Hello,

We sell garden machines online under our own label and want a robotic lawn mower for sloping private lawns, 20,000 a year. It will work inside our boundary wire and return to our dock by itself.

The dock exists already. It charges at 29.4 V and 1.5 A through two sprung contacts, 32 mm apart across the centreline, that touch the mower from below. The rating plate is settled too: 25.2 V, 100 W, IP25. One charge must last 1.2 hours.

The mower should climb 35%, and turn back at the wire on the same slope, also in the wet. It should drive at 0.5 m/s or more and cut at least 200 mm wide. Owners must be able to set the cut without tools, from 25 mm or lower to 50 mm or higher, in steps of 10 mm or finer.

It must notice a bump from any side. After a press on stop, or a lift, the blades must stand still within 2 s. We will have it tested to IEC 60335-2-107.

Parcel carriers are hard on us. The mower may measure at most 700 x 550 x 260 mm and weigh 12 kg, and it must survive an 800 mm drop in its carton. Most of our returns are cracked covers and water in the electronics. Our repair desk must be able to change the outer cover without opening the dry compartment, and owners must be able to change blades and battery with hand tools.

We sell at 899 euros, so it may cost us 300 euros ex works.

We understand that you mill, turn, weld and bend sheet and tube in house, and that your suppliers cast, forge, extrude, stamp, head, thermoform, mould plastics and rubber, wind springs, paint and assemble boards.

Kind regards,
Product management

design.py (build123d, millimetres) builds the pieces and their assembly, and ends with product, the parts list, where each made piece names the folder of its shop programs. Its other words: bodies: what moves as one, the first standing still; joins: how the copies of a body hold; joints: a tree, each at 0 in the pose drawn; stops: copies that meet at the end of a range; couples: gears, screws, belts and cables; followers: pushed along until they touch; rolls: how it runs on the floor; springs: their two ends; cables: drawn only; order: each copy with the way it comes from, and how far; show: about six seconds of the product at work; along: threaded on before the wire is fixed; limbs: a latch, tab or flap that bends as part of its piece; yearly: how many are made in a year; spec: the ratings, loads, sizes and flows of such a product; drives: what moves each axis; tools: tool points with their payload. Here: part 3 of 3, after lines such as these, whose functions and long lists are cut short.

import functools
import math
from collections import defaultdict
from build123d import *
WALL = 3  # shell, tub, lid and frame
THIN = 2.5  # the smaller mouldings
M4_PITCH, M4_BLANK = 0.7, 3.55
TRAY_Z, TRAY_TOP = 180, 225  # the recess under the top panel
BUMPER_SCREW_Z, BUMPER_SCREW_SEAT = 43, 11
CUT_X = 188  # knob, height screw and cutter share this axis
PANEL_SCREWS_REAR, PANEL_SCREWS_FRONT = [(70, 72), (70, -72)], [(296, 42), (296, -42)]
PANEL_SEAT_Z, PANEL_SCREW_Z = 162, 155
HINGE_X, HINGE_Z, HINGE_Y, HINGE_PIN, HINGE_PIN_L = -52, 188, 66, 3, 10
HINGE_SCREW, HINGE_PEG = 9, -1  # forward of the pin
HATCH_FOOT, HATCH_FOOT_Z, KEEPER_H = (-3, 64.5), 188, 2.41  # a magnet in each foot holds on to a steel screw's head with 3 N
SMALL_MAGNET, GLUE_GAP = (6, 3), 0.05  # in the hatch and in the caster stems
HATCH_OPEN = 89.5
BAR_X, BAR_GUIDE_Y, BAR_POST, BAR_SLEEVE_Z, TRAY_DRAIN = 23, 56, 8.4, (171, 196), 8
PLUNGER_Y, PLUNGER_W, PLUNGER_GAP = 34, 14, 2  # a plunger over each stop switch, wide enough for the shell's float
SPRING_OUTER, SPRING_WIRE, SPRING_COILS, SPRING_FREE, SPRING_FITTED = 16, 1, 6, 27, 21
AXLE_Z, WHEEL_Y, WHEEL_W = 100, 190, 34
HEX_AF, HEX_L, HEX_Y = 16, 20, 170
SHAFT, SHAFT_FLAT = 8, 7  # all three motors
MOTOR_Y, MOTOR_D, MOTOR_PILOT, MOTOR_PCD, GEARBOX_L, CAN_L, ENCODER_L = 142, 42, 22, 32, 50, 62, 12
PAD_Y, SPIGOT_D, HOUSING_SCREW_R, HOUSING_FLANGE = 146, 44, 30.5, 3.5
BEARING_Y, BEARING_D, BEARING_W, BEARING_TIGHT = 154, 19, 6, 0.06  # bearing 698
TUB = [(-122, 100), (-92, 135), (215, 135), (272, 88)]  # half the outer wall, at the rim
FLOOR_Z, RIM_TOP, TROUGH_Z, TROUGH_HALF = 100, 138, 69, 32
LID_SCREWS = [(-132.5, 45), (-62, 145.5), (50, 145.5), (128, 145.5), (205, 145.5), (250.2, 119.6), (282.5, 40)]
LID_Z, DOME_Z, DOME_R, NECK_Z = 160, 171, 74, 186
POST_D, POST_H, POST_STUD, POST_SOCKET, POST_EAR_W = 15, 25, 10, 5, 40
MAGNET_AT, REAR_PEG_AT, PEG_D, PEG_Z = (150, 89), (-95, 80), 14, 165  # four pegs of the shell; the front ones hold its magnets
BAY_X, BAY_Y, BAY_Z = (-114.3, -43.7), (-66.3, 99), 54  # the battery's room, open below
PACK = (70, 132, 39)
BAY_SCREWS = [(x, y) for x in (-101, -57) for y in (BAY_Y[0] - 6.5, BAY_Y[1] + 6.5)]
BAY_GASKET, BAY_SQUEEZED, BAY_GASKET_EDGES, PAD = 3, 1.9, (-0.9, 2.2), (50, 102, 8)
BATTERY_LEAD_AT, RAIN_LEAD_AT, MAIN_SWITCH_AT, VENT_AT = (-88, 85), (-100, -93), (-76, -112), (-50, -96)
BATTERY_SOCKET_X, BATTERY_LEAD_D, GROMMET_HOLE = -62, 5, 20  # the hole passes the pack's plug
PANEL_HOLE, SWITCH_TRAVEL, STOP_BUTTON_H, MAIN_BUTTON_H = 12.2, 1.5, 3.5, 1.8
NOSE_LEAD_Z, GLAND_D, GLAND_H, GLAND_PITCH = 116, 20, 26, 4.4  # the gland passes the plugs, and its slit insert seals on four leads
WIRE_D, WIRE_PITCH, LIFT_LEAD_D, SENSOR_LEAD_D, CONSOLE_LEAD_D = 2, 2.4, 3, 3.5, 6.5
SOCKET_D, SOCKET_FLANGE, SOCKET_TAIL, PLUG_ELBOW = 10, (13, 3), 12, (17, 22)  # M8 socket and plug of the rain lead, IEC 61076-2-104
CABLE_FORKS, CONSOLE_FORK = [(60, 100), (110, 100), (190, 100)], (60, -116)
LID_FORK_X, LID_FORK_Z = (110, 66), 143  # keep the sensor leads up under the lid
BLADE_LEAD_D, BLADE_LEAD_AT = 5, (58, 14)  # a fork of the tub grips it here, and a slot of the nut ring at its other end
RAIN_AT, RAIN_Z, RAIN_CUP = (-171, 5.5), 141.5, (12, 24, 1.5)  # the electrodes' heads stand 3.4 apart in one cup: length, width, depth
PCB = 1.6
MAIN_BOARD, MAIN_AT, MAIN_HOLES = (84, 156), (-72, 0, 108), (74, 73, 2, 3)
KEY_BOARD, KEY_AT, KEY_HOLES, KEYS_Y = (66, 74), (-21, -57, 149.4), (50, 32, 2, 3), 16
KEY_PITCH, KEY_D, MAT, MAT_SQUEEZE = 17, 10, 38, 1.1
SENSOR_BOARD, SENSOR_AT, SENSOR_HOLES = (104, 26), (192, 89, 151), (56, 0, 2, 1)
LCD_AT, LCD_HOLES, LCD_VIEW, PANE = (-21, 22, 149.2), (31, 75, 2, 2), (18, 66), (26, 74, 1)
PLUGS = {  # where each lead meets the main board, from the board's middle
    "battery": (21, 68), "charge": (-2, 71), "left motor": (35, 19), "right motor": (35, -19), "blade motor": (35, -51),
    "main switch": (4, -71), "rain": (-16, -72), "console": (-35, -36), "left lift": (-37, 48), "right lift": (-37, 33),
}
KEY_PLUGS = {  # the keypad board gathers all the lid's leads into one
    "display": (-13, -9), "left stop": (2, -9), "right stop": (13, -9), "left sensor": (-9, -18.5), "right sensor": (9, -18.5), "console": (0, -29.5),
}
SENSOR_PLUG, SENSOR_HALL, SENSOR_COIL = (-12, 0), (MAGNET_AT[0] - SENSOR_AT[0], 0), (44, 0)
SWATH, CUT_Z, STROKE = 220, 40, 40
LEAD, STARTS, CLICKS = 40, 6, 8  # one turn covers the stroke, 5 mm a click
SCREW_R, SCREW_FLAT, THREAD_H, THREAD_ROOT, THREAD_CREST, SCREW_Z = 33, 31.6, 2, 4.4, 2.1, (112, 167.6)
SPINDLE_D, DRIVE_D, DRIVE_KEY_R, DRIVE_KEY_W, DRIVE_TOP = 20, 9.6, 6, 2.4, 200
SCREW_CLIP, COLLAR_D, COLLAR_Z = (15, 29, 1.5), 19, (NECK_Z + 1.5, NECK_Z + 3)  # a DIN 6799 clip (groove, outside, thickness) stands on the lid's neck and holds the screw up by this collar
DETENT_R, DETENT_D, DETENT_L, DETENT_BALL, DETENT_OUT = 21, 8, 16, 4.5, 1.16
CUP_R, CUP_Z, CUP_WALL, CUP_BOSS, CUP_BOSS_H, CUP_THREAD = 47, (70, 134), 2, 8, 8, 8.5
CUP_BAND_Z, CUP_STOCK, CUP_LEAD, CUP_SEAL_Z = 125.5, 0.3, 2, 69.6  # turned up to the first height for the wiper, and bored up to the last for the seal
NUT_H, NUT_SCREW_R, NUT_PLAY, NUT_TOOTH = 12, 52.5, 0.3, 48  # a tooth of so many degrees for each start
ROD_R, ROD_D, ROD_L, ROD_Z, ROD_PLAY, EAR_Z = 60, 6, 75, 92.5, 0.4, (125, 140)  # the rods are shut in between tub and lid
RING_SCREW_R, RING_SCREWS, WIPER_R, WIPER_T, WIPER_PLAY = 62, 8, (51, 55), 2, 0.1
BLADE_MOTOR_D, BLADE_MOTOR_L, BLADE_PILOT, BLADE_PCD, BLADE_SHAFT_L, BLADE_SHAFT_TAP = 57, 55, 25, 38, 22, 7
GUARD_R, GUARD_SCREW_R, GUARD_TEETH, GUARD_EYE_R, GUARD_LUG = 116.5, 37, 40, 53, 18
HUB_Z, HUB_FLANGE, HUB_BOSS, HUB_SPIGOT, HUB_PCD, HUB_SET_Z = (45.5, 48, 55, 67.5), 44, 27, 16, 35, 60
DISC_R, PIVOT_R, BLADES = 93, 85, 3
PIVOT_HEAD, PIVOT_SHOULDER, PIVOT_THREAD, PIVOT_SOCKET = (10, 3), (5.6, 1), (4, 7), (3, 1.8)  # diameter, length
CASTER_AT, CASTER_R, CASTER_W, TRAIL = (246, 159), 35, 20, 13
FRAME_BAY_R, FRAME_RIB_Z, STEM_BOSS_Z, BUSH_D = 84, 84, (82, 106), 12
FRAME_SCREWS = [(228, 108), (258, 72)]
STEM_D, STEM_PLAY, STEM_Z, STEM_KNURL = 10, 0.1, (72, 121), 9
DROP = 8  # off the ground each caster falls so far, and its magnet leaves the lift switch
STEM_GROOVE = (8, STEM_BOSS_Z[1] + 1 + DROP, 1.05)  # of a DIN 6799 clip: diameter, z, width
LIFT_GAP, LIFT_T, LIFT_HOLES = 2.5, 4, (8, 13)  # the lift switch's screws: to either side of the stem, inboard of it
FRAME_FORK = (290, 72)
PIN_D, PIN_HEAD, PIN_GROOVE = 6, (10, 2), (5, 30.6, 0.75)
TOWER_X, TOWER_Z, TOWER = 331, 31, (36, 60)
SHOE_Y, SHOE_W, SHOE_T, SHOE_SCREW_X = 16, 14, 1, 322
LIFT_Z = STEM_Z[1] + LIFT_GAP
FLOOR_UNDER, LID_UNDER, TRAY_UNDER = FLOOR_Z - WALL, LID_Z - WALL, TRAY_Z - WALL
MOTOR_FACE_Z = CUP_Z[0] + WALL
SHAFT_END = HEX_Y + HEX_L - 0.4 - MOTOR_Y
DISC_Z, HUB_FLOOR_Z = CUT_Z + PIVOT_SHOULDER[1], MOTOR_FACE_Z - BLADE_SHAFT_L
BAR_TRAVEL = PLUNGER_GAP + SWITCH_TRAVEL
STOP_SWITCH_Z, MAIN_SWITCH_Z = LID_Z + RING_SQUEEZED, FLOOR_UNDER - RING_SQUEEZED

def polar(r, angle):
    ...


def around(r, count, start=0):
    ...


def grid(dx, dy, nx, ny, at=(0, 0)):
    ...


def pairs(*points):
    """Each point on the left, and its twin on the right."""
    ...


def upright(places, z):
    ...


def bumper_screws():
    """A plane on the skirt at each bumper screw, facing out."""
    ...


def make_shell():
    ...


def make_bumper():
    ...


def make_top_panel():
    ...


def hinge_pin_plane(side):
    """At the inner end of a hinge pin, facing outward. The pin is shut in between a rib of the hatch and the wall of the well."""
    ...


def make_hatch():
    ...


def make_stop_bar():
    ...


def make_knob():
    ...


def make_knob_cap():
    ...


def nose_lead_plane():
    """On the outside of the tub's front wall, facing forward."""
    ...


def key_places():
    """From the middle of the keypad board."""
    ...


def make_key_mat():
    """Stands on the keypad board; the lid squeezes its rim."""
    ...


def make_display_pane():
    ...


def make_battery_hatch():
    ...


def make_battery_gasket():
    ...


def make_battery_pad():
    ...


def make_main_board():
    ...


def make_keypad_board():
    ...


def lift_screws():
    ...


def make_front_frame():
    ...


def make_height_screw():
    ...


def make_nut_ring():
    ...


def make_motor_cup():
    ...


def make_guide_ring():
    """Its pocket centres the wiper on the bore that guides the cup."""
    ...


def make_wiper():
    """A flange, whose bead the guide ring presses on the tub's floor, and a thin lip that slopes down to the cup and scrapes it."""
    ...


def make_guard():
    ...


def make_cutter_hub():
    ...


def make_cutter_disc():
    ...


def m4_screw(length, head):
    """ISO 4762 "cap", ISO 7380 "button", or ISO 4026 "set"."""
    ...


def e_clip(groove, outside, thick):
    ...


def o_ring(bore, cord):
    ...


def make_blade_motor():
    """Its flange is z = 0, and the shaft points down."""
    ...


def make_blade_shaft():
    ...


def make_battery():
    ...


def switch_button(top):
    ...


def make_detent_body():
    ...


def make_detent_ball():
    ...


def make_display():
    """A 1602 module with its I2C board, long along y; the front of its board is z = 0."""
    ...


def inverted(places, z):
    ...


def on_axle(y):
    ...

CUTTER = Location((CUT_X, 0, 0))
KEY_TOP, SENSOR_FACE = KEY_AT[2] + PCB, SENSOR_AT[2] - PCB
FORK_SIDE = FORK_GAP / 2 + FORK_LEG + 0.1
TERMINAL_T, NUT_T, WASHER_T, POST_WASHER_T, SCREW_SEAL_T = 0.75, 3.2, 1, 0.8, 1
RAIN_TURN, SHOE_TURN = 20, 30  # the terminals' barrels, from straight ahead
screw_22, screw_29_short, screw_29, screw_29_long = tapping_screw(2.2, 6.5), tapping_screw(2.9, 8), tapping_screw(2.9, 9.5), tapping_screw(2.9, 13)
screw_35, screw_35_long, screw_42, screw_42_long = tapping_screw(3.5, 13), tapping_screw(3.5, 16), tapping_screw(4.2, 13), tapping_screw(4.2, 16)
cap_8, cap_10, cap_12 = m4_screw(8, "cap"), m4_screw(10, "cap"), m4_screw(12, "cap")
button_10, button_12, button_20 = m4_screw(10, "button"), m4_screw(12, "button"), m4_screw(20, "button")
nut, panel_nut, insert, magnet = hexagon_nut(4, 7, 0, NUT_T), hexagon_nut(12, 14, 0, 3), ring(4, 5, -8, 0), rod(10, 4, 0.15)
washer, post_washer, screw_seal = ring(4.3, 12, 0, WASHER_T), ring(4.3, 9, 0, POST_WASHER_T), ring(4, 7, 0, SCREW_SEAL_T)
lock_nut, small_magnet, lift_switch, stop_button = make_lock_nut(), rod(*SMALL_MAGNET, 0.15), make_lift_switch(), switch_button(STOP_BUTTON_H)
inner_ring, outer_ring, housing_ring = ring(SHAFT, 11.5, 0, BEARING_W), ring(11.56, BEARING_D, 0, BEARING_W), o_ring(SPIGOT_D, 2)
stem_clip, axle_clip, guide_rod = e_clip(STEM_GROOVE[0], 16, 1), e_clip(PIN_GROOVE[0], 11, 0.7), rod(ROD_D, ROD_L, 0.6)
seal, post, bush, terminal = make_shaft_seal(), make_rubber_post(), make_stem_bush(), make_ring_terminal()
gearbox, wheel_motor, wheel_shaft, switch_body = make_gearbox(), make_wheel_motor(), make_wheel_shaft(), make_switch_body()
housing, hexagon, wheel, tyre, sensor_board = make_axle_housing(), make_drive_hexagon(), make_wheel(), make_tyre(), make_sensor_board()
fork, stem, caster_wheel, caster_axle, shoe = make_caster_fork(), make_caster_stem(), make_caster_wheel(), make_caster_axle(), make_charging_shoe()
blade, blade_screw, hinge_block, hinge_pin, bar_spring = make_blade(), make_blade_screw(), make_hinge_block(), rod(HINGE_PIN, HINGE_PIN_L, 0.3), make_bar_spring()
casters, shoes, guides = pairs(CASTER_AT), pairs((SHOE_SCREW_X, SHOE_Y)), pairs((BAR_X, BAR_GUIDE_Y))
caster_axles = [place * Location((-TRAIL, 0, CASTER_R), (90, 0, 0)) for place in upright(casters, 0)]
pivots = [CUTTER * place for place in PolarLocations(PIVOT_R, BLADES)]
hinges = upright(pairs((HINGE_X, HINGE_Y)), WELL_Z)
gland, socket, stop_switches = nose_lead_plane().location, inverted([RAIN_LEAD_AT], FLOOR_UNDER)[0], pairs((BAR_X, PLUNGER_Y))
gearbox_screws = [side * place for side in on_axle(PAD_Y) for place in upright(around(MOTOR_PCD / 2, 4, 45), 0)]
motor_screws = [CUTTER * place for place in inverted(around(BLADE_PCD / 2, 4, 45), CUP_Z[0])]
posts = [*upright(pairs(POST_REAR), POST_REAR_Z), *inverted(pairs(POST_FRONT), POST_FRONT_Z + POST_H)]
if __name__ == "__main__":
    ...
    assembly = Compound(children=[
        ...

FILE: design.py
        inverted([MAIN_SWITCH_AT], MAIN_SWITCH_Z)[0] * switch_body,  # Main switch-1
        inverted([MAIN_SWITCH_AT], MAIN_SWITCH_Z)[0] * switch_button(MAIN_BUTTON_H),  # Main switch button-1
        Location((*MAIN_SWITCH_AT, FLOOR_Z)) * panel_nut,  # Main switch nut-1
        Location(MAIN_AT) * make_main_board(),  # Main board-1
        *[place * screw_29 for place in upright(grid(*MAIN_HOLES, MAIN_AT), MAIN_AT[2] + PCB)],  # Main board screw
        Location((sum(BAY_X) / 2, 0, FLOOR_UNDER - PACK[2])) * make_battery(),  # Battery-1
        Location((sum(BAY_X) / 2, 0, BAY_Z - BAY_SQUEEZED)) * make_battery_pad(),  # Battery pad-1
        Location((0, 0, BAY_Z - (BAY_SQUEEZED + BAY_GASKET) / 2)) * make_battery_gasket(),  # Battery gasket-1
        Location() * make_battery_hatch(),  # Battery hatch-1
        *[place * screw_42_long for place in inverted(BAY_SCREWS, BAY_Z - BAY_SQUEEZED - WALL)],  # Battery hatch screw

        Location((*KEY_AT[:2], KEY_TOP)) * make_key_mat(),  # Key mat-1
        Location(KEY_AT) * make_keypad_board(),  # Keypad board-1
        *[place * screw_29_short for place in inverted(grid(*KEY_HOLES, KEY_AT), KEY_AT[2])],  # Keypad screw
        Location(LCD_AT) * make_display(),  # Display-1
        *[place * screw_22 for place in inverted(grid(*LCD_HOLES, LCD_AT), LCD_AT[2] - PCB)],  # Display screw
        Location((*LCD_AT[:2], LID_Z - PANE[2])) * make_display_pane(),  # Display pane-1
        *[place * sensor_board for place in inverted(pairs(SENSOR_AT[:2]), SENSOR_AT[2])],  # Sensor board
        *[place * screw_29_short for place in inverted(pairs(*grid(*SENSOR_HOLES, SENSOR_AT)), SENSOR_FACE)],  # Sensor screw
        *[place * switch_body for place in upright(stop_switches, STOP_SWITCH_Z)],  # Stop switch
        *[place * stop_button for place in upright(stop_switches, STOP_SWITCH_Z)],  # Stop switch button
        *[place * panel_nut for place in inverted(stop_switches, LID_UNDER)],  # Stop switch nut

        *[place * housing for place in on_axle(MOTOR_Y)],  # Axle housing
        *[place * housing_ring for place in on_axle(PAD_Y - 1.3)],  # Housing O-ring
        *[place * seal for place in on_axle(BEARING_Y + BEARING_W + 1)],  # Axle seal
        *[place * outer_ring for place in on_axle(BEARING_Y)],  # Bearing outer ring
        *[place * inner_ring for place in on_axle(BEARING_Y)],  # Bearing inner ring
        *[place * gearbox for place in on_axle(MOTOR_Y)],  # Wheel gearbox
        *[place * wheel_motor for place in on_axle(MOTOR_Y)],  # Wheel motor
        *[place * wheel_shaft for place in on_axle(MOTOR_Y)],  # Wheel shaft
        *[place * screw_seal for place in gearbox_screws],  # Gearbox screw seal
        *[place * Pos(0, 0, SCREW_SEAL_T) * cap_12 for place in gearbox_screws],  # Gearbox screw
        *[side * place * screw_42 for side in on_axle(PAD_Y) for place in upright(around(HOUSING_SCREW_R, 4, 45), HOUSING_FLANGE)],  # Housing screw
        *[place * hexagon for place in on_axle(HEX_Y)],  # Drive hexagon
        *[place * wheel for place in on_axle(WHEEL_Y)],  # Wheel
        *[place * tyre for place in on_axle(WHEEL_Y)],  # Tyre
        *[place * washer for place in on_axle(WHEEL_Y + WALL)],  # Wheel washer
        *[place * cap_12 for place in on_axle(WHEEL_Y + WALL + WASHER_T)],  # Wheel screw

        Location() * make_front_frame(),  # Front frame-1
        *[place * screw_42_long for place in inverted(pairs(*FRAME_SCREWS), FLOOR_UNDER - WALL)],  # Frame screw
        *[place * bush for place in (*upright(casters, STEM_BOSS_Z[1]), *inverted(casters, STEM_BOSS_Z[0]))],  # Stem bush
        *[place * stem for place in upright(casters, 0)],  # Caster stem
        *[place * fork for place in upright(casters, 0)],  # Caster fork
        *[place * stem_clip for place in upright(casters, STEM_GROOVE[1])],  # Stem clip
        *[place * small_magnet for place in upright(casters, STEM_Z[1] - SMALL_MAGNET[1])],  # Stem magnet
        *[place * Rot(0, 0, turn) * lift_switch for place, turn in zip(upright(casters, LIFT_Z), (0, 180))],  # Lift switch
        *[place * screw_29_long for place in upright(lift_screws(), LIFT_Z + LIFT_T)],  # Lift switch screw
        *[place * caster_wheel for place in caster_axles],  # Caster wheel
        *[place * Pos(0, 0, -FORK_SIDE) * caster_axle for place in caster_axles],  # Caster axle
        *[place * Pos(0, 0, PIN_GROOVE[1] - FORK_SIDE) * axle_clip for place in caster_axles],  # Axle clip
        *[place * shoe for place in upright(shoes, TOWER_Z)],  # Charging shoe
        *[place * button_10 for place in inverted(shoes, TOWER_Z - SHOE_T)],  # Shoe screw
        *[place * Rot(0, 0, way * SHOE_TURN) * terminal for place, way in zip(upright(shoes, TOWER_Z + WALL), (-1, 1))],  # Shoe terminal
        *[place * lock_nut for place in upright(shoes, TOWER_Z + WALL + TERMINAL_T)],  # Shoe nut

        *[CUTTER * place * guide_rod for place in upright(around(ROD_R, 2, 90), ROD_Z)],  # Guide rod
        CUTTER * Pos(0, 0, FLOOR_Z) * make_wiper(),  # Wiper-1
        CUTTER * make_guide_ring(),  # Guide ring-1
        *[CUTTER * place * screw_35 for place in upright(around(RING_SCREW_R, RING_SCREWS, 180 / RING_SCREWS), FLOOR_Z + WALL)],  # Guide ring screw
        CUTTER * make_motor_cup(),  # Motor cup-1
        CUTTER * Pos(0, 0, CUP_SEAL_Z) * Rot(180, 0, 0) * seal,  # Cutter seal-1
        CUTTER * Pos(0, 0, MOTOR_FACE_Z) * make_blade_motor(),  # Blade motor-1
        CUTTER * Pos(0, 0, MOTOR_FACE_Z) * make_blade_shaft(),  # Blade shaft-1
        *[place * screw_seal for place in motor_screws],  # Motor screw seal
        *[place * Pos(0, 0, SCREW_SEAL_T) * cap_10 for place in motor_screws],  # Blade motor screw
        CUTTER * make_nut_ring(),  # Nut ring-1
        *[CUTTER * place * button_10 for place in upright(around(NUT_SCREW_R, 4, 45), CUP_Z[1] + WALL)],  # Nut ring screw
        CUTTER * make_guard(),  # Guard-1
        *[CUTTER * place * button_10 for place in inverted(around(GUARD_SCREW_R, 4, 45), CUP_Z[0] - WALL)],  # Guard screw
        CUTTER * make_cutter_hub(),  # Cutter hub-1
        CUTTER * Location((SHAFT_FLAT - SHAFT / 2 + 8, 0, HUB_SET_Z), (0, 90, 0)) * m4_screw(8, "set"),  # Set screw-1
        CUTTER * Location((0, 0, HUB_Z[0]), (180, 0, 0)) * washer,  # Hub washer-1
        CUTTER * Location((0, 0, HUB_Z[0] - WASHER_T), (180, 0, 0)) * button_12,  # Hub screw-1
        CUTTER * make_cutter_disc(),  # Cutter disc-1
        *[CUTTER * place * button_10 for place in inverted(around(HUB_PCD / 2, 3, 60), HUB_Z[1] - WALL)],  # Disc screw
        *[place * Location((0, 0, DISC_Z), (180, 0, 0)) * insert for place in pivots],  # Disc insert
        *[place * Pos(0, 0, CUT_Z) * blade for place in pivots],  # Blade
        *[place * Pos(0, 0, CUT_Z) * blade_screw for place in pivots],  # Blade screw
        CUTTER * make_height_screw(),  # Height screw-1
        CUTTER * Pos(DETENT_R, 0, SCREW_Z[1]) * make_detent_body(),  # Detent-1
        CUTTER * Pos(DETENT_R, 0, SCREW_Z[1]) * make_detent_ball(),  # Detent ball-1
        CUTTER * Pos(0, 0, NECK_Z - 1.35) * o_ring(SPINDLE_D - 0.5, 2),  # Spindle O-ring-1
        CUTTER * Pos(0, 0, NECK_Z) * e_clip(*SCREW_CLIP),  # Screw clip-1
        CUTTER * make_knob(),  # Knob-1
        CUTTER * Pos(0, 0, DRIVE_TOP + THIN) * screw_35,  # Knob screw-1
        CUTTER * make_knob_cap(),  # Knob cap-1

        *[place * insert for place in posts],  # Post insert
        *[place * post for place in posts],  # Rubber post
        *[place * Pos(0, 0, POST_H + WALL) * post_washer for place in posts],  # Post washer
        *[place * Pos(0, 0, POST_H + WALL + POST_WASHER_T) * cap_8 for place in posts],  # Post screw
        Location() * make_shell(),  # Shell-1
        *[place * magnet for place in upright(pairs(MAGNET_AT), PEG_Z)],  # Magnet
        Location() * make_bumper(),  # Bumper-1
        *[plane.offset(BUMPER_SCREW_SEAT).location * button_20 for plane in bumper_screws()],  # Bumper screw
        *[plane.offset(-WALL - 0.03).location * Rot(180, 0, 0) * lock_nut for plane in bumper_screws()],  # Bumper nut
        *[place * button_10 for place in upright(pairs(RAIN_AT), RAIN_Z)],  # Rain electrode
        *[place * Rot(0, 0, RAIN_TURN) * terminal for place in inverted(pairs(RAIN_AT), RAIN_Z - WALL)],  # Rain terminal
        *[place * nut for place in inverted(pairs(RAIN_AT), RAIN_Z - WALL - TERMINAL_T)],  # Rain nut
        Location() * make_top_panel(),  # Top panel-1
        *[place * screw_35 for place in inverted(PANEL_SCREWS_REAR, TRAY_UNDER)],  # Rear panel screw
        *[place * screw_35_long for place in inverted(PANEL_SCREWS_FRONT, PANEL_SCREW_Z)],  # Front panel screw
        Location() * make_hatch(),  # Hatch-1
        *[place * small_magnet for place in upright(pairs(HATCH_FOOT), HATCH_FOOT_Z)],  # Hatch magnet
        *[place * screw_29 for place in upright(pairs(HATCH_FOOT), HATCH_FOOT_Z - KEEPER_H)],  # Hatch keeper
        *[hinge_pin_plane(side).location * hinge_pin for side in (1, -1)],  # Hinge pin
        *[place * hinge_block for place in hinges],  # Hinge block
        *[place * Location((HINGE_SCREW, 0, -WALL), (180, 0, 0)) * screw_29 for place in hinges],  # Hinge screw
        Location() * make_stop_bar(),  # Stop bar-1
        *[place * bar_spring for place in upright(guides, TRAY_Z)],  # Bar spring
        *[place * washer for place in inverted(guides, BAR_SLEEVE_Z[0])],  # Bar washer
        *[place * screw_42 for place in inverted(guides, BAR_SLEEVE_Z[0] - WASHER_T)],  # Bar screw
    ])


# ---------------------------------------------------------------- product

FORE, AFT, LEFT, RIGHT, RISE, FALL = (1, 0, 0), (-1, 0, 0), (0, 1, 0), (0, -1, 0), (0, 0, 1), (0, 0, -1)


def copies(name, last, first=1):
    return [f"{name}-{k}" for k in range(first, last + 1)]


def made(name, material, finish, **more):
    return {name: {"folder": name.lower().replace(" ", "_"), "material": material, "finish": finish, **more}}


def bought(what, *names, **more):
    return {name: {"bought": what, **more} for name in names}


def thread(male, d, pitch, start, end):
    return {"male": male, "d": d, "pitch": pitch, "from": start, "to": end}


def put(names, way, travel, **more):
    return {"put": [names] if isinstance(names, str) else names, "from": way, "travel": travel, **more}


def hinge(name, on, point, axis, **more):
    return {"name": name, "type": "hinge", "on": on, "moves": name, "at": point, "axis": axis, **more}


def slide(name, on, point, axis, travel, **more):
    return {**hinge(name, on, point, axis, range=travel), "type": "slide", **more}


def lead(d, colour, *points):
    """A cable through points (place, direction) of the chassis, or (body, place, direction)."""
    return {"d": d, "finish": f"{colour} rubber", "through": [point if len(point) == 3 else ("chassis", *point) for point in points]}


def plug(name, shift=0):
    """Down into a plug of the main board."""
    return (MAIN_AT[0] + PLUGS[name][0] + shift, MAIN_AT[1] + PLUGS[name][1], MAIN_AT[2] + PCB + 0.5), FALL


def over(name, z, shift=0):
    return (*plug(name, shift)[0][:2], z), FALL


def key_plug(name):
    """Up into a plug under the keypad board."""
    x, y = KEY_AT[0] + KEY_PLUGS[name][0], KEY_AT[1] + KEY_PLUGS[name][1]
    return ((x, y, KEY_AT[2] - 9), RISE), ((x, y, KEY_AT[2] - 0.5), RISE)


def drive_steps(k, out):
    """A wheel drive: built on its housing, pushed into the tub from outside."""
    inward, screws = tuple(-v for v in out), (4 * k, 4 * k - 3)
    return [
        {"group": f"drive {k}", "steps": [
            {"put": [f"Axle housing-{k}"]}, put(f"Axle seal-{k}", inward, 25), put([f"Bearing outer ring-{k}", f"Bearing inner ring-{k}"], inward, 22), put(f"Housing O-ring-{k}", inward, 8),
            put([f"Wheel gearbox-{k}", f"Wheel motor-{k}", f"Wheel shaft-{k}"], inward, 52), put(copies("Gearbox screw seal", *screws), out, 22), put(copies("Gearbox screw", *screws), out, 30)]},
        put(f"@drive {k}", out, 140), put(copies("Housing screw", *screws), out, 20),
    ]


def wheel_steps(k, out):
    return [
        put(f"Drive hexagon-{k}", out, 25), {"group": f"wheel {k}", "steps": [{"put": [f"Wheel-{k}"]}, put(f"Tyre-{k}", out, 40)]}, put(f"@wheel {k}", out, 30),
        put(f"Wheel washer-{k}", out, 20), put(f"Wheel screw-{k}", out, 30),
    ]


def caster_steps(k):
    return [
        {"group": f"caster {k}", "steps": [
            {"put": [f"Caster stem-{k}"]}, put(f"Caster fork-{k}", FALL, 15), put(f"Stem magnet-{k}", RISE, 6),
            put(f"Caster wheel-{k}", FALL, 50), put(f"Caster axle-{k}", LEFT, 36), put(f"Axle clip-{k}", AFT, 12)]},
        put(f"@caster {k}", FALL, 45), put(f"Stem clip-{k}", AFT, 16), put(f"Lift switch-{k}", RISE, 10),
    ]


def nose_run(shift, lift):
    """Through the nose gland and along the tub's left side; the lift switches' leads lie over the charging wires."""
    z, fork_z = NOSE_LEAD_Z + (GLAND_PITCH if lift else -GLAND_PITCH) / 2, FLOOR_Z + (7 if lift else 3)
    y = math.copysign(GLAND_PITCH / 2, shift)
    return (
        ((TUB[-1][0] + GLAND_H + 4, y, z - 0.5), AFT), ((TUB[-1][0] - 10, y, z), AFT), ((248 + shift, 24, z), (-0.3, 1, 0)), ((222 + shift, 84 + shift, z - 4), (-1, 0.9, -0.1)),
        *(((x, fork_y + shift, fork_z), AFT) for x, fork_y in CABLE_FORKS[::-1]), ((0, 88 + shift, fork_z + 26), (-1, -0.3, 0.1)))


def charge_lead(side, colour):
    """From a charging shoe up the tower."""
    x, y = polar(17, -SHOE_TURN)
    x, y, z, shift = SHOE_SCREW_X + x, side * (SHOE_Y + y), TOWER_Z + WALL + 2.15, side * WIRE_PITCH / 2
    return lead(
        WIRE_D, colour, ((x - 1, y + side * 0.6, z), (*polar(1, -side * SHOE_TURN), 0)), ((x + 5.5, side * 4, z + 9), RISE), ((x - 6, side * 2, FLOOR_Z - 8), (-0.3, 0, 1)),
        *nose_run(shift, False), ((-45, 78 + shift, 134), (-1, -0.2, 0)), over("charge", 122, -1.65 * shift), plug("charge", -1.65 * shift))

def lift_lead(side, name):
    (x, y), (fork_x, fork_y), shift = CASTER_AT, FRAME_FORK, side * (LIFT_LEAD_D / 2 + 0.1)
    return lead(
        LIFT_LEAD_D, "grey", ((x, side * (y - LIFT_HOLES[1] - 3.5), LIFT_Z + LIFT_T / 2), (0, -side, 0)), ((x + 16, side * 128, 119), (1, -side * 0.8, -0.6)), ((fork_x, side * fork_y, FLOOR_UNDER + 3), (0, -side, 0)),
        ((315, side * 16, 114), (0.1, -side, 0.4)), *nose_run(shift, True), ((-75, 56 + 4 * shift, 141), (-1, -0.4, 0)), over(name, 122), plug(name))


def rain_leads(side):
    """From an electrode to the plug under the tub, in a drip loop; and from the socket to the board."""
    x, y = polar(16, -RAIN_TURN)
    shift, (hole_x, hole_y), (high, reach) = side * WIRE_PITCH / 2, RAIN_LEAD_AT, PLUG_ELBOW
    elbow_z = MAIN_SWITCH_Z - SOCKET_FLANGE[1] - high
    return [
        lead(WIRE_D, "blue", ((RAIN_AT[0] + x, side * RAIN_AT[1] + y, RAIN_Z - WALL - 2.15), (*polar(1, -RAIN_TURN), 0)), ((-150 + 2 * shift, -45, 128), (-0.1, -1, -0.3)), ((-150 + shift, -84 + shift, 92), (0.2, -0.4, -1)),
             ((hole_x - reach - 6, hole_y + shift, elbow_z), FORE), ((hole_x - reach + 5.5, hole_y + shift, elbow_z), FORE)),
        lead(WIRE_D, "blue", ((hole_x, hole_y + shift, MAIN_SWITCH_Z + SOCKET_TAIL + 3), RISE), over("rain", 117, -shift), plug("rain", -shift)),
    ]


def sensor_lead(side, name):
    (x, y), z = (SENSOR_AT[0] + SENSOR_PLUG[0], side * SENSOR_AT[1]), LID_FORK_Z + 3
    crossing = [((LID_FORK_X[1], fork_y, z), RIGHT) for fork_y in (30, -30)] if side > 0 else []
    return lead(
        SENSOR_LEAD_D, "grey", ((x, y, SENSOR_FACE - 0.5), FALL), ((x, y, SENSOR_FACE - 8), FALL), ((x - 20, y, SENSOR_FACE - 15), AFT), ((LID_FORK_X[0], y, z), AFT), *crossing,
        ((20, -70 + side * 6, 134 - side), (-1, -0.1, -0.2)), *key_plug(name))


def stop_lead(side, name):
    y = side * PLUNGER_Y
    return lead(3, "red", ((BAR_X, y, STOP_SWITCH_Z - 22), FALL), ((BAR_X - 8 - 6 * side, y - 14, 129), (-0.3, -1, 0)), *key_plug(name))


def console_lead():
    """Its loop of 300 mm beyond the fork lets the lid be laid beside the tub."""
    (x, y, z), fork_y = key_plug("console")[1][0], CONSOLE_FORK[1]
    return lead(
        CONSOLE_LEAD_D, "grey", ((x, y, z), FALL), ((x + 22, y - 2, 129), FORE), ((70, -80, 121), (1, 0.1, -0.2)), ((125, -72, 110), FORE), ((147, -94, 106), RIGHT), ((125, fork_y, 105), AFT),
        ((*CONSOLE_FORK, FLOOR_Z + 5), AFT), ((0, fork_y + 4, 128), (-1, 0.1, 0.1)), ((-55, -96, 136), (-1, 0.6, 0)), ((-92, -58, 141), (-0.7, 1, 0)), over("console", 121), plug("console"))


def motor_lead(side, name):
    y = side * (MOTOR_Y - GEARBOX_L - CAN_L - ENCODER_L - 2.2)
    return lead(4, "black", ((-8, y, AXLE_Z + 8), RISE), ((-8, y, AXLE_Z + 20), RISE), over(name, 120), plug(name))


SIDES = ((1, "left", LEFT), (2, "right", RIGHT))
BLADE_AT = [(CUT_X + x, y, CUT_Z) for x, y in around(PIVOT_R, BLADES)]
WHEEL_UNIT = "brushed planetary gear motor 42 mm, 24 V 32 W, 68:1, 57 rpm, 5.4 N m, long 8 mm shaft tapped M4, with Hall encoder"
BLADE_UNIT = "brushless motor 57 mm, 24 V 78 W, 4100 rpm, 0.18 N m, 8 mm shaft tapped M4, with Hall sensors, thermistor, built-in driver on a 5 V logic supply, and short-circuit brake"
STOP_UNIT = "panel push button 12 mm, momentary, raised, normally closed, 36 V 2 A, IP65"
MAIN_UNIT = "panel push button 12 mm, latching, flush, 36 V 2 A, IP65"
DETENT_UNIT = "ball plunger M8 x 16, slot, steel, 15 to 30 N"
GREY, BLACK, RUBBER, STAINLESS = "dark grey plastic", "black plastic", "black rubber", "stainless steel"
PANEL_THREAD = [thread(True, 12, 0.75, (0, 0, 0), (0, 0, -12))]

product = {
    "name": "Robotic lawn mower",
    "yearly": 20000,
    "pieces": {
        **made("Shell", "ASA", "#a3c718 plastic"),
        **made("Bumper", "rubber EPDM", RUBBER),
        **made("Top panel", "ABS", "#c9cbd3 paint"),
        **made("Hatch", "PC", "#625c5e plastic"),
        **made("Hinge block", "acetal (POM)", BLACK),
        **made("Stop bar", "ASA", "#dc1f32 plastic"),
        **made("Bar spring", "stainless steel 304", STAINLESS),
        **made("Knob", "ASA", BLACK),
        **made("Knob cap", "TPE", BLACK),
        **made("Wheel", "ASA", "#c4c5c9 plastic"),
        **made("Tyre", "TPE", RUBBER),
        **made("Drive hexagon", "sintered stainless steel", "steel"),
        **made("Axle housing", "PBT-GF30", BLACK),
        **made("Tub", "PP-GF30", GREY),
        **made("Lid gasket", "foam", RUBBER),  # closed-cell EPDM sponge
        **made("Lid", "ABS", GREY),
        **made("Key mat", "silicone", "grey rubber"),
        **made("Display pane", "PC", "clear"),
        **made("Battery hatch", "PA6-GF30", BLACK),
        **made("Battery gasket", "foam", RUBBER),  # closed-cell EPDM sponge
        **made("Battery pad", "foam", "dark grey foam"),
        **made("Main board", "FR4", "green"),
        **made("Keypad board", "FR4", "green"),
        **made("Sensor board", "FR4", "green"),
        **made("Front frame", "PP-GF30", GREY),
        **made("Charging shoe", "phosphor bronze", "nickel"),
        **made("Caster fork", "PA6-GF30", BLACK),
        **made("Caster stem", "stainless steel 304", STAINLESS),
        **made("Caster wheel", "acetal (POM)", BLACK),
        **made("Caster axle", "stainless steel 304", STAINLESS),
        **made("Height screw", "acetal (POM)", "white plastic"),
        **made("Nut ring", "PP-GF30", GREY),
        **made("Motor cup", "aluminium A380", "aluminium"),
        **made("Guide ring", "PP-GF30", GREY),
        **made("Wiper", "rubber EPDM", RUBBER),
        **made("Guard", "PP-GF30", GREY),
        **made("Cutter hub", "aluminium 6061-T6", "aluminium"),
        **made("Cutter disc", "PA6-GF30", BLACK),
        **made("Blade", "stainless steel 420", STAINLESS),
        **made("Blade screw", "stainless steel 304", STAINLESS, threads=[thread(True, 4, 0.7, (0, 0, PIVOT_SHOULDER[1] + M4_PITCH), (0, 0, PIVOT_SHOULDER[1] + PIVOT_THREAD[1]))]),
        **bought(WHEEL_UNIT, "Wheel gearbox", finish="steel", material="steel", grams=470, threads=[thread(False, 4, 0.7, (x, y, 0), (x, y, -8)) for x, y in around(MOTOR_PCD / 2, 4, 45)]),
        **bought(WHEEL_UNIT, "Wheel motor", finish="zinc steel", material="steel", grams=410),
        **bought(WHEEL_UNIT, "Wheel shaft", finish="steel", material="steel", grams=20, threads=[thread(False, 4, 0.7, (0, 0, SHAFT_END), (0, 0, SHAFT_END - 12))]),
        **bought(BLADE_UNIT, "Blade motor", finish="black paint", material="aluminium", grams=530, threads=[thread(False, 4, 0.7, (x, y, 0), (x, y, 7)) for x, y in around(BLADE_PCD / 2, 4, 45)]),
        **bought(BLADE_UNIT, "Blade shaft", finish="steel", material="steel", grams=20, threads=[thread(False, 4, 0.7, (0, 0, -BLADE_SHAFT_L), (0, 0, BLADE_SHAFT_TAP - BLADE_SHAFT_L))]),
        **bought("lithium-ion battery pack 7S2P 18650, 25.2 V 6 Ah, with protection board, thermistor and keyed socket", "Battery", finish="blue plastic", material="plastic", grams=810),
        **bought("LCD module 1602 with I2C backpack, 5 V", "Display", finish="dark green plastic", material="FR4", grams=35),
        **bought(STOP_UNIT, "Stop switch", finish=STAINLESS, material=STAINLESS, grams=6, threads=PANEL_THREAD),
        **bought(STOP_UNIT, "Stop switch button", finish=STAINLESS, material=STAINLESS, grams=1),
        **bought(MAIN_UNIT, "Main switch", finish=STAINLESS, material=STAINLESS, grams=6, threads=PANEL_THREAD),
        **bought(MAIN_UNIT, "Main switch button", finish=STAINLESS, material=STAINLESS, grams=1),
        **bought("panel nut M12x0.75", "Stop switch nut", "Main switch nut", finish="nickel", material="brass", grams=1.5, threads=[thread(False, 12, 0.75, (0, 0, 0), (0, 0, 3))]),
        **bought("membrane vent plug M12x1, IP67", "Vent", finish=BLACK, material="PA6", grams=2, threads=[thread(True, 12, 1, (0, 0, 0), (0, 0, -10))]),
        **bought("lock nut M12x1", "Vent nut", finish=BLACK, material="PA6", grams=0.5, threads=[thread(False, 12, 1, (0, 0, 0), (0, 0, 3))]),
        **bought("sealing grommet for a 20 mm hole and a 3 mm panel, on a 5 mm lead", "Grommet", finish=RUBBER, material="rubber", grams=3),
        **bought("cable gland M20 x 1.5, nylon, IP68, with a slit insert for two 2 mm and two 3 mm leads", "Gland", finish=BLACK, material="PA6", grams=10, threads=[thread(True, GLAND_D, 1.5, (0, 0, 0), (0, 0, -9))]),
        **bought("thin panel nut M20x1.5, hexagon 24, 3 thick, brass", "Gland nut", finish="nickel", material="brass", grams=4.7, threads=[thread(False, GLAND_D, 1.5, (0, 0, 0), (0, 0, 3))]),
        **bought("M8 panel socket, IP67, with two leads", "Rain socket", finish="nickel", material="brass", grams=5,
                 threads=[thread(True, SOCKET_D, 0.75, (0, 0, 0), (0, 0, -SOCKET_TAIL)), thread(False, 8, 1, (0, 0, SOCKET_FLANGE[1]), (0, 0, SOCKET_FLANGE[1] - 7.5))]),
        **bought("panel nut M10x0.75", "Rain socket nut", finish="nickel", material="brass", grams=1, threads=[thread(False, SOCKET_D, 0.75, (0, 0, 0), (0, 0, 2.5))]),
        **bought("M8 angled cable plug with screw ring, IP67", "Rain plug", finish=BLACK, material="TPU", grams=6, threads=[thread(True, 8, 1, (0, 0, 0), (0, 0, -6.5))]),
        **bought("Hall switch, potted, IP67, flange mount, 5 V, open collector, on at 20 mT and off at 15, with lead", "Lift switch", finish=BLACK, material="PA6", grams=2),
        **bought("flat sealing ring 20 x 24 x 1.2, EPDM", "Gland ring", finish=RUBBER, material="rubber EPDM", grams=0.2),
        **bought("flat sealing ring 10 x 13 x 1.2, EPDM", "Rain socket ring", finish=RUBBER, material="rubber EPDM", grams=0.1),
        **bought("flat sealing ring 12 x 14.5 x 1.2, EPDM", "Sealing ring", finish=RUBBER, material="rubber EPDM", grams=0.1),
        **bought("bonded seal M4, 7 x 1, stainless steel with a nitrile lip", "Gearbox screw seal", "Motor screw seal", finish=STAINLESS, material=STAINLESS, grams=0.2),
        **bought("shaft seal 8 x 15 x 3", "Axle seal", "Cutter seal", finish=RUBBER, material="rubber NBR", grams=1),
        **bought("rubber buffer 15 x 25, M4 stud and M4 socket", "Rubber post", finish=RUBBER, material="rubber NR", grams=9,
                 threads=[thread(True, 4, 0.7, (0, 0, 0), (0, 0, -POST_STUD)), thread(False, 4, 0.7, (0, 0, POST_H), (0, 0, POST_H - POST_SOCKET))]),
        **bought("flanged polymer bush 10 x 12 x 10", "Stem bush", finish="grey plastic", material="PA6", grams=0.7),
        **bought(DETENT_UNIT, "Detent", finish="blackened steel", material="steel", grams=4.8, threads=[thread(True, DETENT_D, 1.25, (0, 0, -DETENT_L), (0, 0, 0))]),
        **bought(DETENT_UNIT, "Detent ball", finish="steel", material="hardened steel", grams=0.4),
        **bought("insulated ring terminal M4", "Shoe terminal", "Rain terminal", finish="tin", material="copper", grams=0.7),
        **bought("large washer DIN 9021 M4", "Wheel washer", "Bar washer", "Hub washer", finish=STAINLESS, material=STAINLESS, grams=0.8),
        **bought("BEARING 698", "Bearing outer ring", "Bearing inner ring"),
        **bought("ORING 44x2", "Housing O-ring"),
        **bought("ORING 19.5x2", "Spindle O-ring"),
        **bought("ISO2338 6x75", "Guide rod"),
        **bought("ISO2338 3x10", "Hinge pin", finish=STAINLESS),
        **bought("MAGNET 10x4", "Magnet"),
        **bought("MAGNET 6x3", "Stem magnet", "Hatch magnet"),
        **bought("INSERT M4x8", "Post insert", "Disc insert"),
        **bought("DIN6799 8", "Stem clip", finish=STAINLESS),
        **bought("DIN6799 5", "Axle clip", finish=STAINLESS),
        **bought("DIN6799 15", "Screw clip", finish=STAINLESS),
        **bought("ISO7089 M4", "Post washer", finish=STAINLESS),
        **bought("ISO4032 M4", "Rain nut", finish=STAINLESS),
        **bought("ISO10511 M4", "Bumper nut", "Shoe nut", finish=STAINLESS),
        # Every metric screw without a lock nut, the blade screws and the ball plunger have a locking patch (DIN 267-28) that their names can't carry
        **bought("ISO4026 M4x8", "Set screw", finish=STAINLESS),
        **bought("ISO4762 M4x8", "Post screw", finish=STAINLESS),
        **bought("ISO4762 M4x10", "Blade motor screw", finish=STAINLESS),
        **bought("ISO4762 M4x12", "Wheel screw", "Gearbox screw", finish=STAINLESS),
        **bought("ISO7380 M4x10", "Shoe screw", "Disc screw", "Guard screw", "Nut ring screw", "Rain electrode", finish=STAINLESS),
        **bought("ISO7380 M4x12", "Hub screw", finish=STAINLESS),
        **bought("ISO7380 M4x20", "Bumper screw", finish="blackened steel"),
        **bought("TAPPING 2.2x6.5", "Display screw"),
        **bought("TAPPING 2.9x8", "Keypad screw", "Sensor screw"),
        **bought("TAPPING 2.9x9.5", "Main board screw", "Hinge screw", finish=STAINLESS),
        **bought("TAPPING 2.9x9.5", "Hatch keeper", finish="zinc steel"),
        **bought("TAPPING 2.9x13", "Lift switch screw", finish=STAINLESS),
        **bought("TAPPING 3.5x13", "Guide ring screw", "Knob screw", "Rear panel screw", finish=STAINLESS),
        **bought("TAPPING 3.5x16", "Front panel screw", finish=STAINLESS),
        **bought("TAPPING 4.2x13", "Housing screw", "Bar screw", finish=STAINLESS),
        **bought("TAPPING 4.2x16", "Lid screw", "Frame screw", "Battery hatch screw", finish=STAINLESS),
    },
    "bodies": {
        "chassis": ["Tub-1"],
        **{f"{side} wheel": [f"{name}-{k}" for name in ("Wheel shaft", "Bearing inner ring", "Drive hexagon", "Wheel", "Tyre", "Wheel washer", "Wheel screw")] for k, side, _ in SIDES},
        **{f"{side} caster": [f"{name}-{k}" for name in ("Caster stem", "Stem magnet", "Caster fork", "Stem clip", "Caster axle", "Axle clip")] for k, side, _ in SIDES},
        **{f"{side} caster wheel": [f"Caster wheel-{k}"] for k, side, _ in SIDES},
        "knob": ["Height screw-1", "Screw clip-1", "Detent-1", "Knob-1", "Knob screw-1", "Knob cap-1"],
        "detent": ["Detent ball-1"],
        "height": ["Motor cup-1", "Cutter seal-1", "Blade motor-1", *copies("Motor screw seal", 4), *copies("Blade motor screw", 4), "Nut ring-1", *copies("Nut ring screw", 4), "Guard-1", *copies("Guard screw", 4)],
        "cutter": ["Blade shaft-1", "Cutter hub-1", "Set screw-1", "Hub washer-1", "Hub screw-1", "Cutter disc-1", *copies("Disc screw", 3), *copies("Disc insert", BLADES), *copies("Blade screw", BLADES)],
        **{f"blade {k + 1}": [f"Blade-{k + 1}"] for k in range(BLADES)},
        "stop bar": ["Stop bar-1", *copies("Bar washer", 2), *copies("Bar screw", 2)],
        **{f"{side} stop switch": [f"Stop switch button-{k}"] for k, side, _ in SIDES},
        "main switch": ["Main switch button-1"],
        "hatch": ["Hatch-1", *copies("Hinge pin", 2), *copies("Hatch magnet", 2)],
    },
    "joins": [
        *([f"Tyre-{k}", f"Wheel-{k}", "overmould"] for k in (1, 2)),
        *([f"Caster fork-{k}", f"Caster stem-{k}", "overmould"] for k in (1, 2)),
        *([f"{name}-{k}", f"Axle housing-{k}", "press"] for name in ("Axle seal", "Bearing outer ring") for k in (1, 2)),
        *([f"Bearing inner ring-{k}", f"Wheel shaft-{k}", "glue"] for k in (1, 2)),  # retaining compound
        *([name, "Front frame-1", "press"] for name in copies("Stem bush", 4)),
        # the knurled inserts are set with heat
        *([name, "Cutter disc-1", "press"] for name in copies("Disc insert", BLADES)),
        *([name, "Lid-1", "press"] for name in copies("Post insert", 2)),
        *([name, "Shell-1", "press"] for name in copies("Post insert", 4, 3)),
        *([name, "Shell-1", "glue"] for name in copies("Magnet", 2)),
        *([name, "Hatch-1", "glue"] for name in copies("Hatch magnet", 2)),
        *([f"Stem magnet-{k}", f"Caster stem-{k}", "glue"] for k in (1, 2)),
        ["Cutter seal-1", "Motor cup-1", "press"],
        ["Knob cap-1", "Knob-1", "snap"],
        ["Display pane-1", "Lid-1", "glue"],
        ["Battery pad-1", "Battery hatch-1", "glue"],
    ],
    "joints": [
        *(hinge(f"{side} wheel", "chassis", (0, out[1] * WHEEL_Y, AXLE_Z), LEFT) for _, side, out in SIDES),
        *(slide(f"{side} caster", "chassis", (CASTER_AT[0], out[1] * CASTER_AT[1], STEM_BOSS_Z[0]), FALL, [0, DROP], type="turn-slide", lifted=True, holds_by="load") for _, side, out in SIDES),
        *(hinge(f"{side} caster wheel", f"{side} caster", (CASTER_AT[0] - TRAIL, out[1] * CASTER_AT[1], CASTER_R), LEFT) for _, side, out in SIDES),
        hinge("knob", "chassis", (CUT_X, 0, NECK_Z), FALL, range=[-180 * STROKE / LEAD, 180 * STROKE / LEAD], holds_by=["Detent ball-1", "Lid-1"]),
        slide("detent", "knob", (CUT_X + DETENT_R, 0, SCREW_Z[1]), FALL, [0, DETENT_OUT]),
        slide("height", "chassis", (CUT_X, 0, CUP_Z[1]), RISE, [-STROKE / 2, STROKE / 2]),
        hinge("cutter", "height", (CUT_X, 0, MOTOR_FACE_Z), FALL),  # clockwise from above, which tightens the hub's screw
        *(hinge(f"blade {k + 1}", "cutter", point, RISE, holds_by="load") for k, point in enumerate(BLADE_AT)),
        slide("stop bar", "chassis", (BAR_X, 0, BAR_SLEEVE_Z[1]), FALL, [0, BAR_TRAVEL]),  # pushed at one end, it rocks on the other end's washer instead
        *(slide(f"{side} stop switch", "chassis", (BAR_X, out[1] * PLUNGER_Y, LID_Z), FALL, [0, SWITCH_TRAVEL]) for _, side, out in SIDES),
        slide("main switch", "chassis", (*MAIN_SWITCH_AT, FLOOR_UNDER), RISE, [0, SWITCH_TRAVEL], holds_by=["Main switch button-1", "Main switch-1"]),
        hinge("hatch", "chassis", (HINGE_X, 0, HINGE_Z), RIGHT, range=[0, HATCH_OPEN], holds_by=["Hatch magnet-1", "Hatch keeper-1"]),
    ],
    "stops": [
        *({"joint": f"{side} caster.slide", "at": 0, "between": [f"Caster fork-{k}", f"Stem bush-{k + 2}"]} for k, side, _ in SIDES),
        *({"joint": f"{side} caster.slide", "at": DROP, "between": [f"Stem clip-{k}", f"Stem bush-{k}"]} for k, side, _ in SIDES),
        {"joint": "height", "at": -STROKE / 2, "between": ["Nut ring-1", "Guide ring-1"]},
        {"joint": "height", "at": STROKE / 2, "between": ["Nut ring-1", "Lid-1"]},
        {"joint": "stop bar", "at": 0, "between": ["Bar washer-1", "Shell-1"]},
        {"joint": "stop bar", "at": BAR_TRAVEL, "between": ["Stop bar-1", "Stop switch button-1"]},  # the switches bottom; under more force the lid gives until the bar lands on its sleeves
        {"joint": "hatch", "at": 0, "between": ["Hatch magnet-1", "Hatch keeper-1"]},
        {"joint": "hatch", "at": HATCH_OPEN, "between": ["Hatch-1", "Hinge block-1"]},
    ],
    "couples": [{"follows": "height", "drive": "knob", "ratio": LEAD / 360, "starts": STARTS, "between": ["Nut ring-1", "Height screw-1"]}],
    "followers": [
        {"joint": "detent", "between": ["Detent ball-1", "Lid-1"], "toward": -1},
        *({"joint": f"{side} stop switch", "between": [f"Stop switch button-{k}", "Stop bar-1"], "toward": -1} for k, side, _ in SIDES),
    ],
    "limbs": [  # each key sinks straight into the mat's web
        {"name": f"key {k}", "of": "Key mat-1", "box": [(x - KEY_D / 2, y - KEY_D / 2, 4), (x + KEY_D / 2, y + KEY_D / 2, 12)], "at": (KEY_AT[0] + x - 7, KEY_AT[1] + y, LID_UNDER), "axis": LEFT, "range": [0, 4]}
        for k, (x, y) in enumerate(key_places(), 1)
    ],
    "springs": [{"copy": f"Bar spring-{k + 1}", "from": ["chassis", (x, y, TRAY_Z)], "to": ["stop bar", (x, y, TRAY_Z + SPRING_FITTED)]} for k, (x, y) in enumerate(pairs((BAR_X, BAR_GUIDE_Y)))],
    "rolls": {"along": FORE, "wheels": [pair for k, side, _ in SIDES for pair in ([f"{side} wheel", f"Tyre-{k}"], [f"{side} caster wheel", f"Caster wheel-{k}"])]},
    "drives": [
        *({"joint": f"{side} wheel", "by": [f"Wheel gearbox-{k}", f"Wheel shaft-{k}"], "rated": 5.4, "peak": 8, "speed": 340} for k, side, _ in SIDES),
        {"joint": "cutter", "by": ["Blade motor-1", "Blade shaft-1"], "rated": 0.18, "peak": 0.27, "speed": 24600},
    ],
    "tools": [{"on": "Cutter disc-1", "at": (CUT_X, 0, CUT_Z), "payload_kg": 0}],
    # Electrics. Rails:
    #   25.2 V (21 to 29.4) from the battery, 15 A fuse; charged at 29.4 V 1.5 A from the shoes through a 3 A fuse, a shunt and the transistor Q3,
    #     which U1 closes only between 0 and 45 C and until the current has fallen off
    #   25.2 V control rail, from battery or dock through a 1 A fuse and the main switch; from it 5 V 0.5 A (U2) and 3.3 V 0.3 A (U3)
    #   25.2 V drive rail, 15 A peak, behind the transistor Q5 and the relay K1; K1 closes on a 47 ohm precharge and opens after Q5, and U1 reads the rail to find a weld
    # Stop: two normally closed switches in series feed K1's coil and clear the latch U7, which stays off until a key starts the mower again;
    #   it cuts all three motors and sets the blade driver's brake, which stops the disc in 1.5 s; the dropped relay empties the rail into 4.7 ohm
    # Wheel motors: an H-bridge each (U4, U5, 0.2 ohm, 3.6 A peak), which also brakes by shorting; six cores carry the motor's leads, 5 V, return and both encoder tracks
    # Blade motor: its built-in driver, 7.8 A peak; eight cores carry the drive rail, return, 5 V, run, speed, direction, the Hall pulse and the thermistor, by which U1 eases the load
    # Lift switches: three cores each to inputs of U1, which brakes the disc when a caster has dropped 5 mm or a lead is broken; the tilt sensor U6 is on the main board
    # Sensor boards: boundary-wire coil, and a three-axis Hall sensor (I2C) under a magnet of the shell, which gives 0.7 mT for each mm of a bump, with its direction; five cores each
    # Their leads, the display's (I2C) and the stop switches' end on the keypad board, and twenty cores go on to the main board
    # Rain electrodes and battery thermistor go to inputs of U1
    "cables": [
        lead(BATTERY_LEAD_D, "black", ((BATTERY_SOCKET_X, PACK[1] / 2 + 5, FLOOR_UNDER - PACK[2] / 2 - 1), LEFT), ((BATTERY_SOCKET_X - 12, 91, 68), AFT), ((*BATTERY_LEAD_AT, FLOOR_UNDER - 5), RISE),
             ((*BATTERY_LEAD_AT, 112), RISE), ((-68, 76, 128), (1, -0.45, 0)), over("battery", 116), plug("battery")),
        lead(3, "red", ((*MAIN_SWITCH_AT, MAIN_SWITCH_Z + 22), RISE), over("main switch", 119), plug("main switch")),
        motor_lead(1, "left motor"),
        motor_lead(-1, "right motor"),
        lead(BLADE_LEAD_D, "black", ("height", (CUT_X - BLADE_MOTOR_D / 2, 0, MOTOR_FACE_Z + 6), (-0.8, 0, 1)), ("height", (CUT_X - 39.7, 0, 104), RISE), ("height", (CUT_X - 39.7, 0, 120), RISE),
             ("height", (CUT_X - 55, 0, 135), AFT), ((90, 28, 122), (-0.6, 0.6, -0.2)), ((*BLADE_LEAD_AT, 114), RIGHT), ((42, -44, 117), (-0.7, -0.6, 0.2)), ((0, -55, 127), AFT), ((-24, -52, 131), AFT),
             over("blade motor", 116), plug("blade motor")),
        console_lead(),
        lead(3, "grey", ((LCD_AT[0] + 7.8, LCD_AT[1] - 7.5, LCD_AT[2] - 5), RIGHT), ((-26, -30, 140), (-0.3, -1, -0.1)), ((-33, -57, 135), RIGHT), *key_plug("display")),
        *(cable for _, side, out in SIDES for cable in (stop_lead(out[1], f"{side} stop"), sensor_lead(out[1], f"{side} sensor"), lift_lead(out[1], f"{side} lift"), *rain_leads(out[1]))),
        charge_lead(1, "red"),
        charge_lead(-1, "black"),
    ],
    "order": [
        {"put": ["Tub-1"]},
        put("Grommet-1", RISE, 50), put([*copies("Sealing ring", 2), "Rain socket ring-1"], FALL, 15), put("Rain socket-1", FALL, 20), put("Rain socket nut-1", RISE, 45),
        *(put(name, tuple(nose_lead_plane().z_dir), 15) for name in ("Gland ring-1", "Gland-1")), put("Gland nut-1", tuple(-nose_lead_plane().z_dir), 12),
        put("Vent-1", FALL, 15), put("Vent nut-1", RISE, 45),
        put(["Main switch-1", "Main switch button-1"], FALL, 28), put("Main switch nut-1", RISE, 45),
        put("Main board-1", RISE, 40), put(copies("Main board screw", 6), RISE, 45),
        *drive_steps(1, LEFT), *drive_steps(2, RIGHT),
        {"group": "front frame", "steps": [
            {"put": ["Front frame-1"]}, put(copies("Stem bush", 2), RISE, 15), put(copies("Stem bush", 4, 3), FALL, 15),
            put(copies("Charging shoe", 2), FALL, 10), put(copies("Shoe screw", 2), FALL, 15), put(copies("Shoe terminal", 2), RISE, 70), put(copies("Shoe nut", 2), RISE, 70),
            *caster_steps(1), *caster_steps(2), put(copies("Lift switch screw", 4), RISE, 20)]},
        put("@front frame", FALL, 60), put(copies("Frame screw", 4), FALL, 30),
        put(copies("Guide rod", 2), RISE, 50), put("Wiper-1", RISE, 70), put("Guide ring-1", RISE, 70), put(copies("Guide ring screw", RING_SCREWS), RISE, 55),
        {"group": "carrier", "steps": [
            {"put": ["Motor cup-1"]}, put("Cutter seal-1", FALL, 15), put(["Blade motor-1", "Blade shaft-1"], RISE, 90), put(copies("Motor screw seal", 4), FALL, 25), put(copies("Blade motor screw", 4), FALL, 25),
            put("Cutter hub-1", FALL, 30), put("Hub washer-1", FALL, 5), put("Hub screw-1", FALL, 20), put("Set screw-1", FORE, 15), put("Nut ring-1", RISE, 15), put(copies("Nut ring screw", 4), RISE, 20)]},
        put("@carrier", RISE, 130),
        {"group": "height screw", "steps": [{"put": ["Height screw-1"]}, put(["Detent-1", "Detent ball-1"], FALL, 60)]},
        put("@height screw", RISE, 40, lead=LEAD, at=(CUT_X, 0, SCREW_Z[0])),
        put("Lid gasket-1", RISE, 70),
        {"group": "lid", "steps": [
            {"put": ["Lid-1"]}, put(copies("Post insert", 2), RISE, 12), put("Display pane-1", RISE, 5), put("Display-1", FALL, 30), put(copies("Display screw", 4), FALL, 25),
            put("Key mat-1", FALL, 32), put("Keypad board-1", FALL, 25), put(copies("Keypad screw", 6), FALL, 25), put(copies("Sensor board", 2), FALL, 25), put(copies("Sensor screw", 4), FALL, 25),
            put(copies("Sealing ring", 4, 3), RISE, 10), *(put([f"Stop switch-{k}", f"Stop switch button-{k}"], RISE, 28) for k in (1, 2)), put(copies("Stop switch nut", 2), FALL, 25)]},
        put("@lid", RISE, 70), put(copies("Lid screw", 2 * len(LID_SCREWS)), RISE, 40), put("Spindle O-ring-1", RISE, 18), put("Screw clip-1", AFT, 26), put(copies("Rubber post", 2), RISE, 12),
        *wheel_steps(1, LEFT), *wheel_steps(2, RIGHT),
        {"group": "shell", "steps": [
            {"put": ["Shell-1"]}, put(copies("Post insert", 4, 3), FALL, 150), put(copies("Magnet", 2), FALL, 150), put(copies("Rubber post", 4, 3), FALL, 150), put("Bumper-1", FORE, 330),
            *(step for k, plane in enumerate(bumper_screws(), 1) for step in (put(f"Bumper screw-{k}", tuple(plane.z_dir), 25), put(f"Bumper nut-{k}", tuple(-plane.z_dir), 10))),
            put(copies("Rain electrode", 2), RISE, 25), put(copies("Rain terminal", 2), FALL, 40), put(copies("Rain nut", 2), FALL, 40),
            put(copies("Hatch keeper", 2), RISE, 25), put("Top panel-1", RISE, 70), put([*copies("Rear panel screw", 2), *copies("Front panel screw", 2)], FALL, 25),
            {"group": "hatch", "steps": [{"put": ["Hatch-1"]}, put(copies("Hatch magnet", 2), FALL, 8), *(put(f"{name}-{k}", out, 14) for name in ("Hinge pin", "Hinge block") for k, _, out in SIDES)]},
            put("@hatch", RISE, 50), put(copies("Hinge screw", 2), FALL, 20),
            put(copies("Bar spring", 2), RISE, 35), put("Stop bar-1", RISE, 55), put(copies("Bar washer", 2), FALL, 10), put(copies("Bar screw", 2), FALL, 20)]},
        put("@shell", RISE, 200), put(copies("Post washer", 2), RISE, 40), put(copies("Post screw", 2), RISE, 40), put(copies("Post washer", 4, 3), FALL, 30), put(copies("Post screw", 4, 3), FALL, 30),
        put("Rain plug-1", FALL, 12), put("Knob-1", RISE, 30), put("Knob screw-1", RISE, 35), put("Knob cap-1", RISE, 10),
        put("Guard-1", FALL, 50), put(copies("Guard screw", 4), FALL, 45),
        {"group": "disc", "steps": [{"put": ["Cutter disc-1"]}, put(copies("Disc insert", BLADES), FALL, 12), put(copies("Blade", BLADES), FALL, 5), put(copies("Blade screw", BLADES), FALL, 12)]},
        put("@disc", FALL, 30), put(copies("Disc screw", 3), FALL, 20),
        put("Battery-1", FALL, 50),
        {"group": "battery hatch", "steps": [{"put": ["Battery hatch-1"]}, put("Battery pad-1", RISE, 10), put("Battery gasket-1", RISE, 10)]},
        put("@battery hatch", FALL, 20), put(copies("Battery hatch screw", 4), FALL, 20),
    ],
    "show": [
        {"move": {"hatch": HATCH_OPEN, "knob": 135}, "seconds": 1},
        {"move": {"hatch": 0, "knob": -90}, "seconds": 1},
        {"move": {"roll": 600, "cutter": 3600}, "seconds": 2.5, "steady": True},
        {"move": {"roll": 400, "cutter": 5400, "left caster.turn": 180, "right caster.turn": -180}, "seconds": 1.2, "steady": True},
        {"move": {"stop bar": BAR_TRAVEL, "cutter": 5760}, "seconds": 0.4},
        {"move": {"stop bar": 0}, "seconds": 0.3},
    ],
    "spec": {
        "size": [614, 478, 229], "grams": 10000, "volts": 25.2, "watts": 100, "run_hours": 1.2, "ip": 25,
        "work": [{"drive": "knob", "by": "hand", "out": "height", "travel": STROKE, "newtons": 12}],
        "loads": [*({"joint": f"{side} wheel", "newton_metres": 8} for _, side, _ in SIDES), {"joint": "knob", "newton_metres": 4}, {"joint": "stop bar", "newtons": 100}],
    },
}
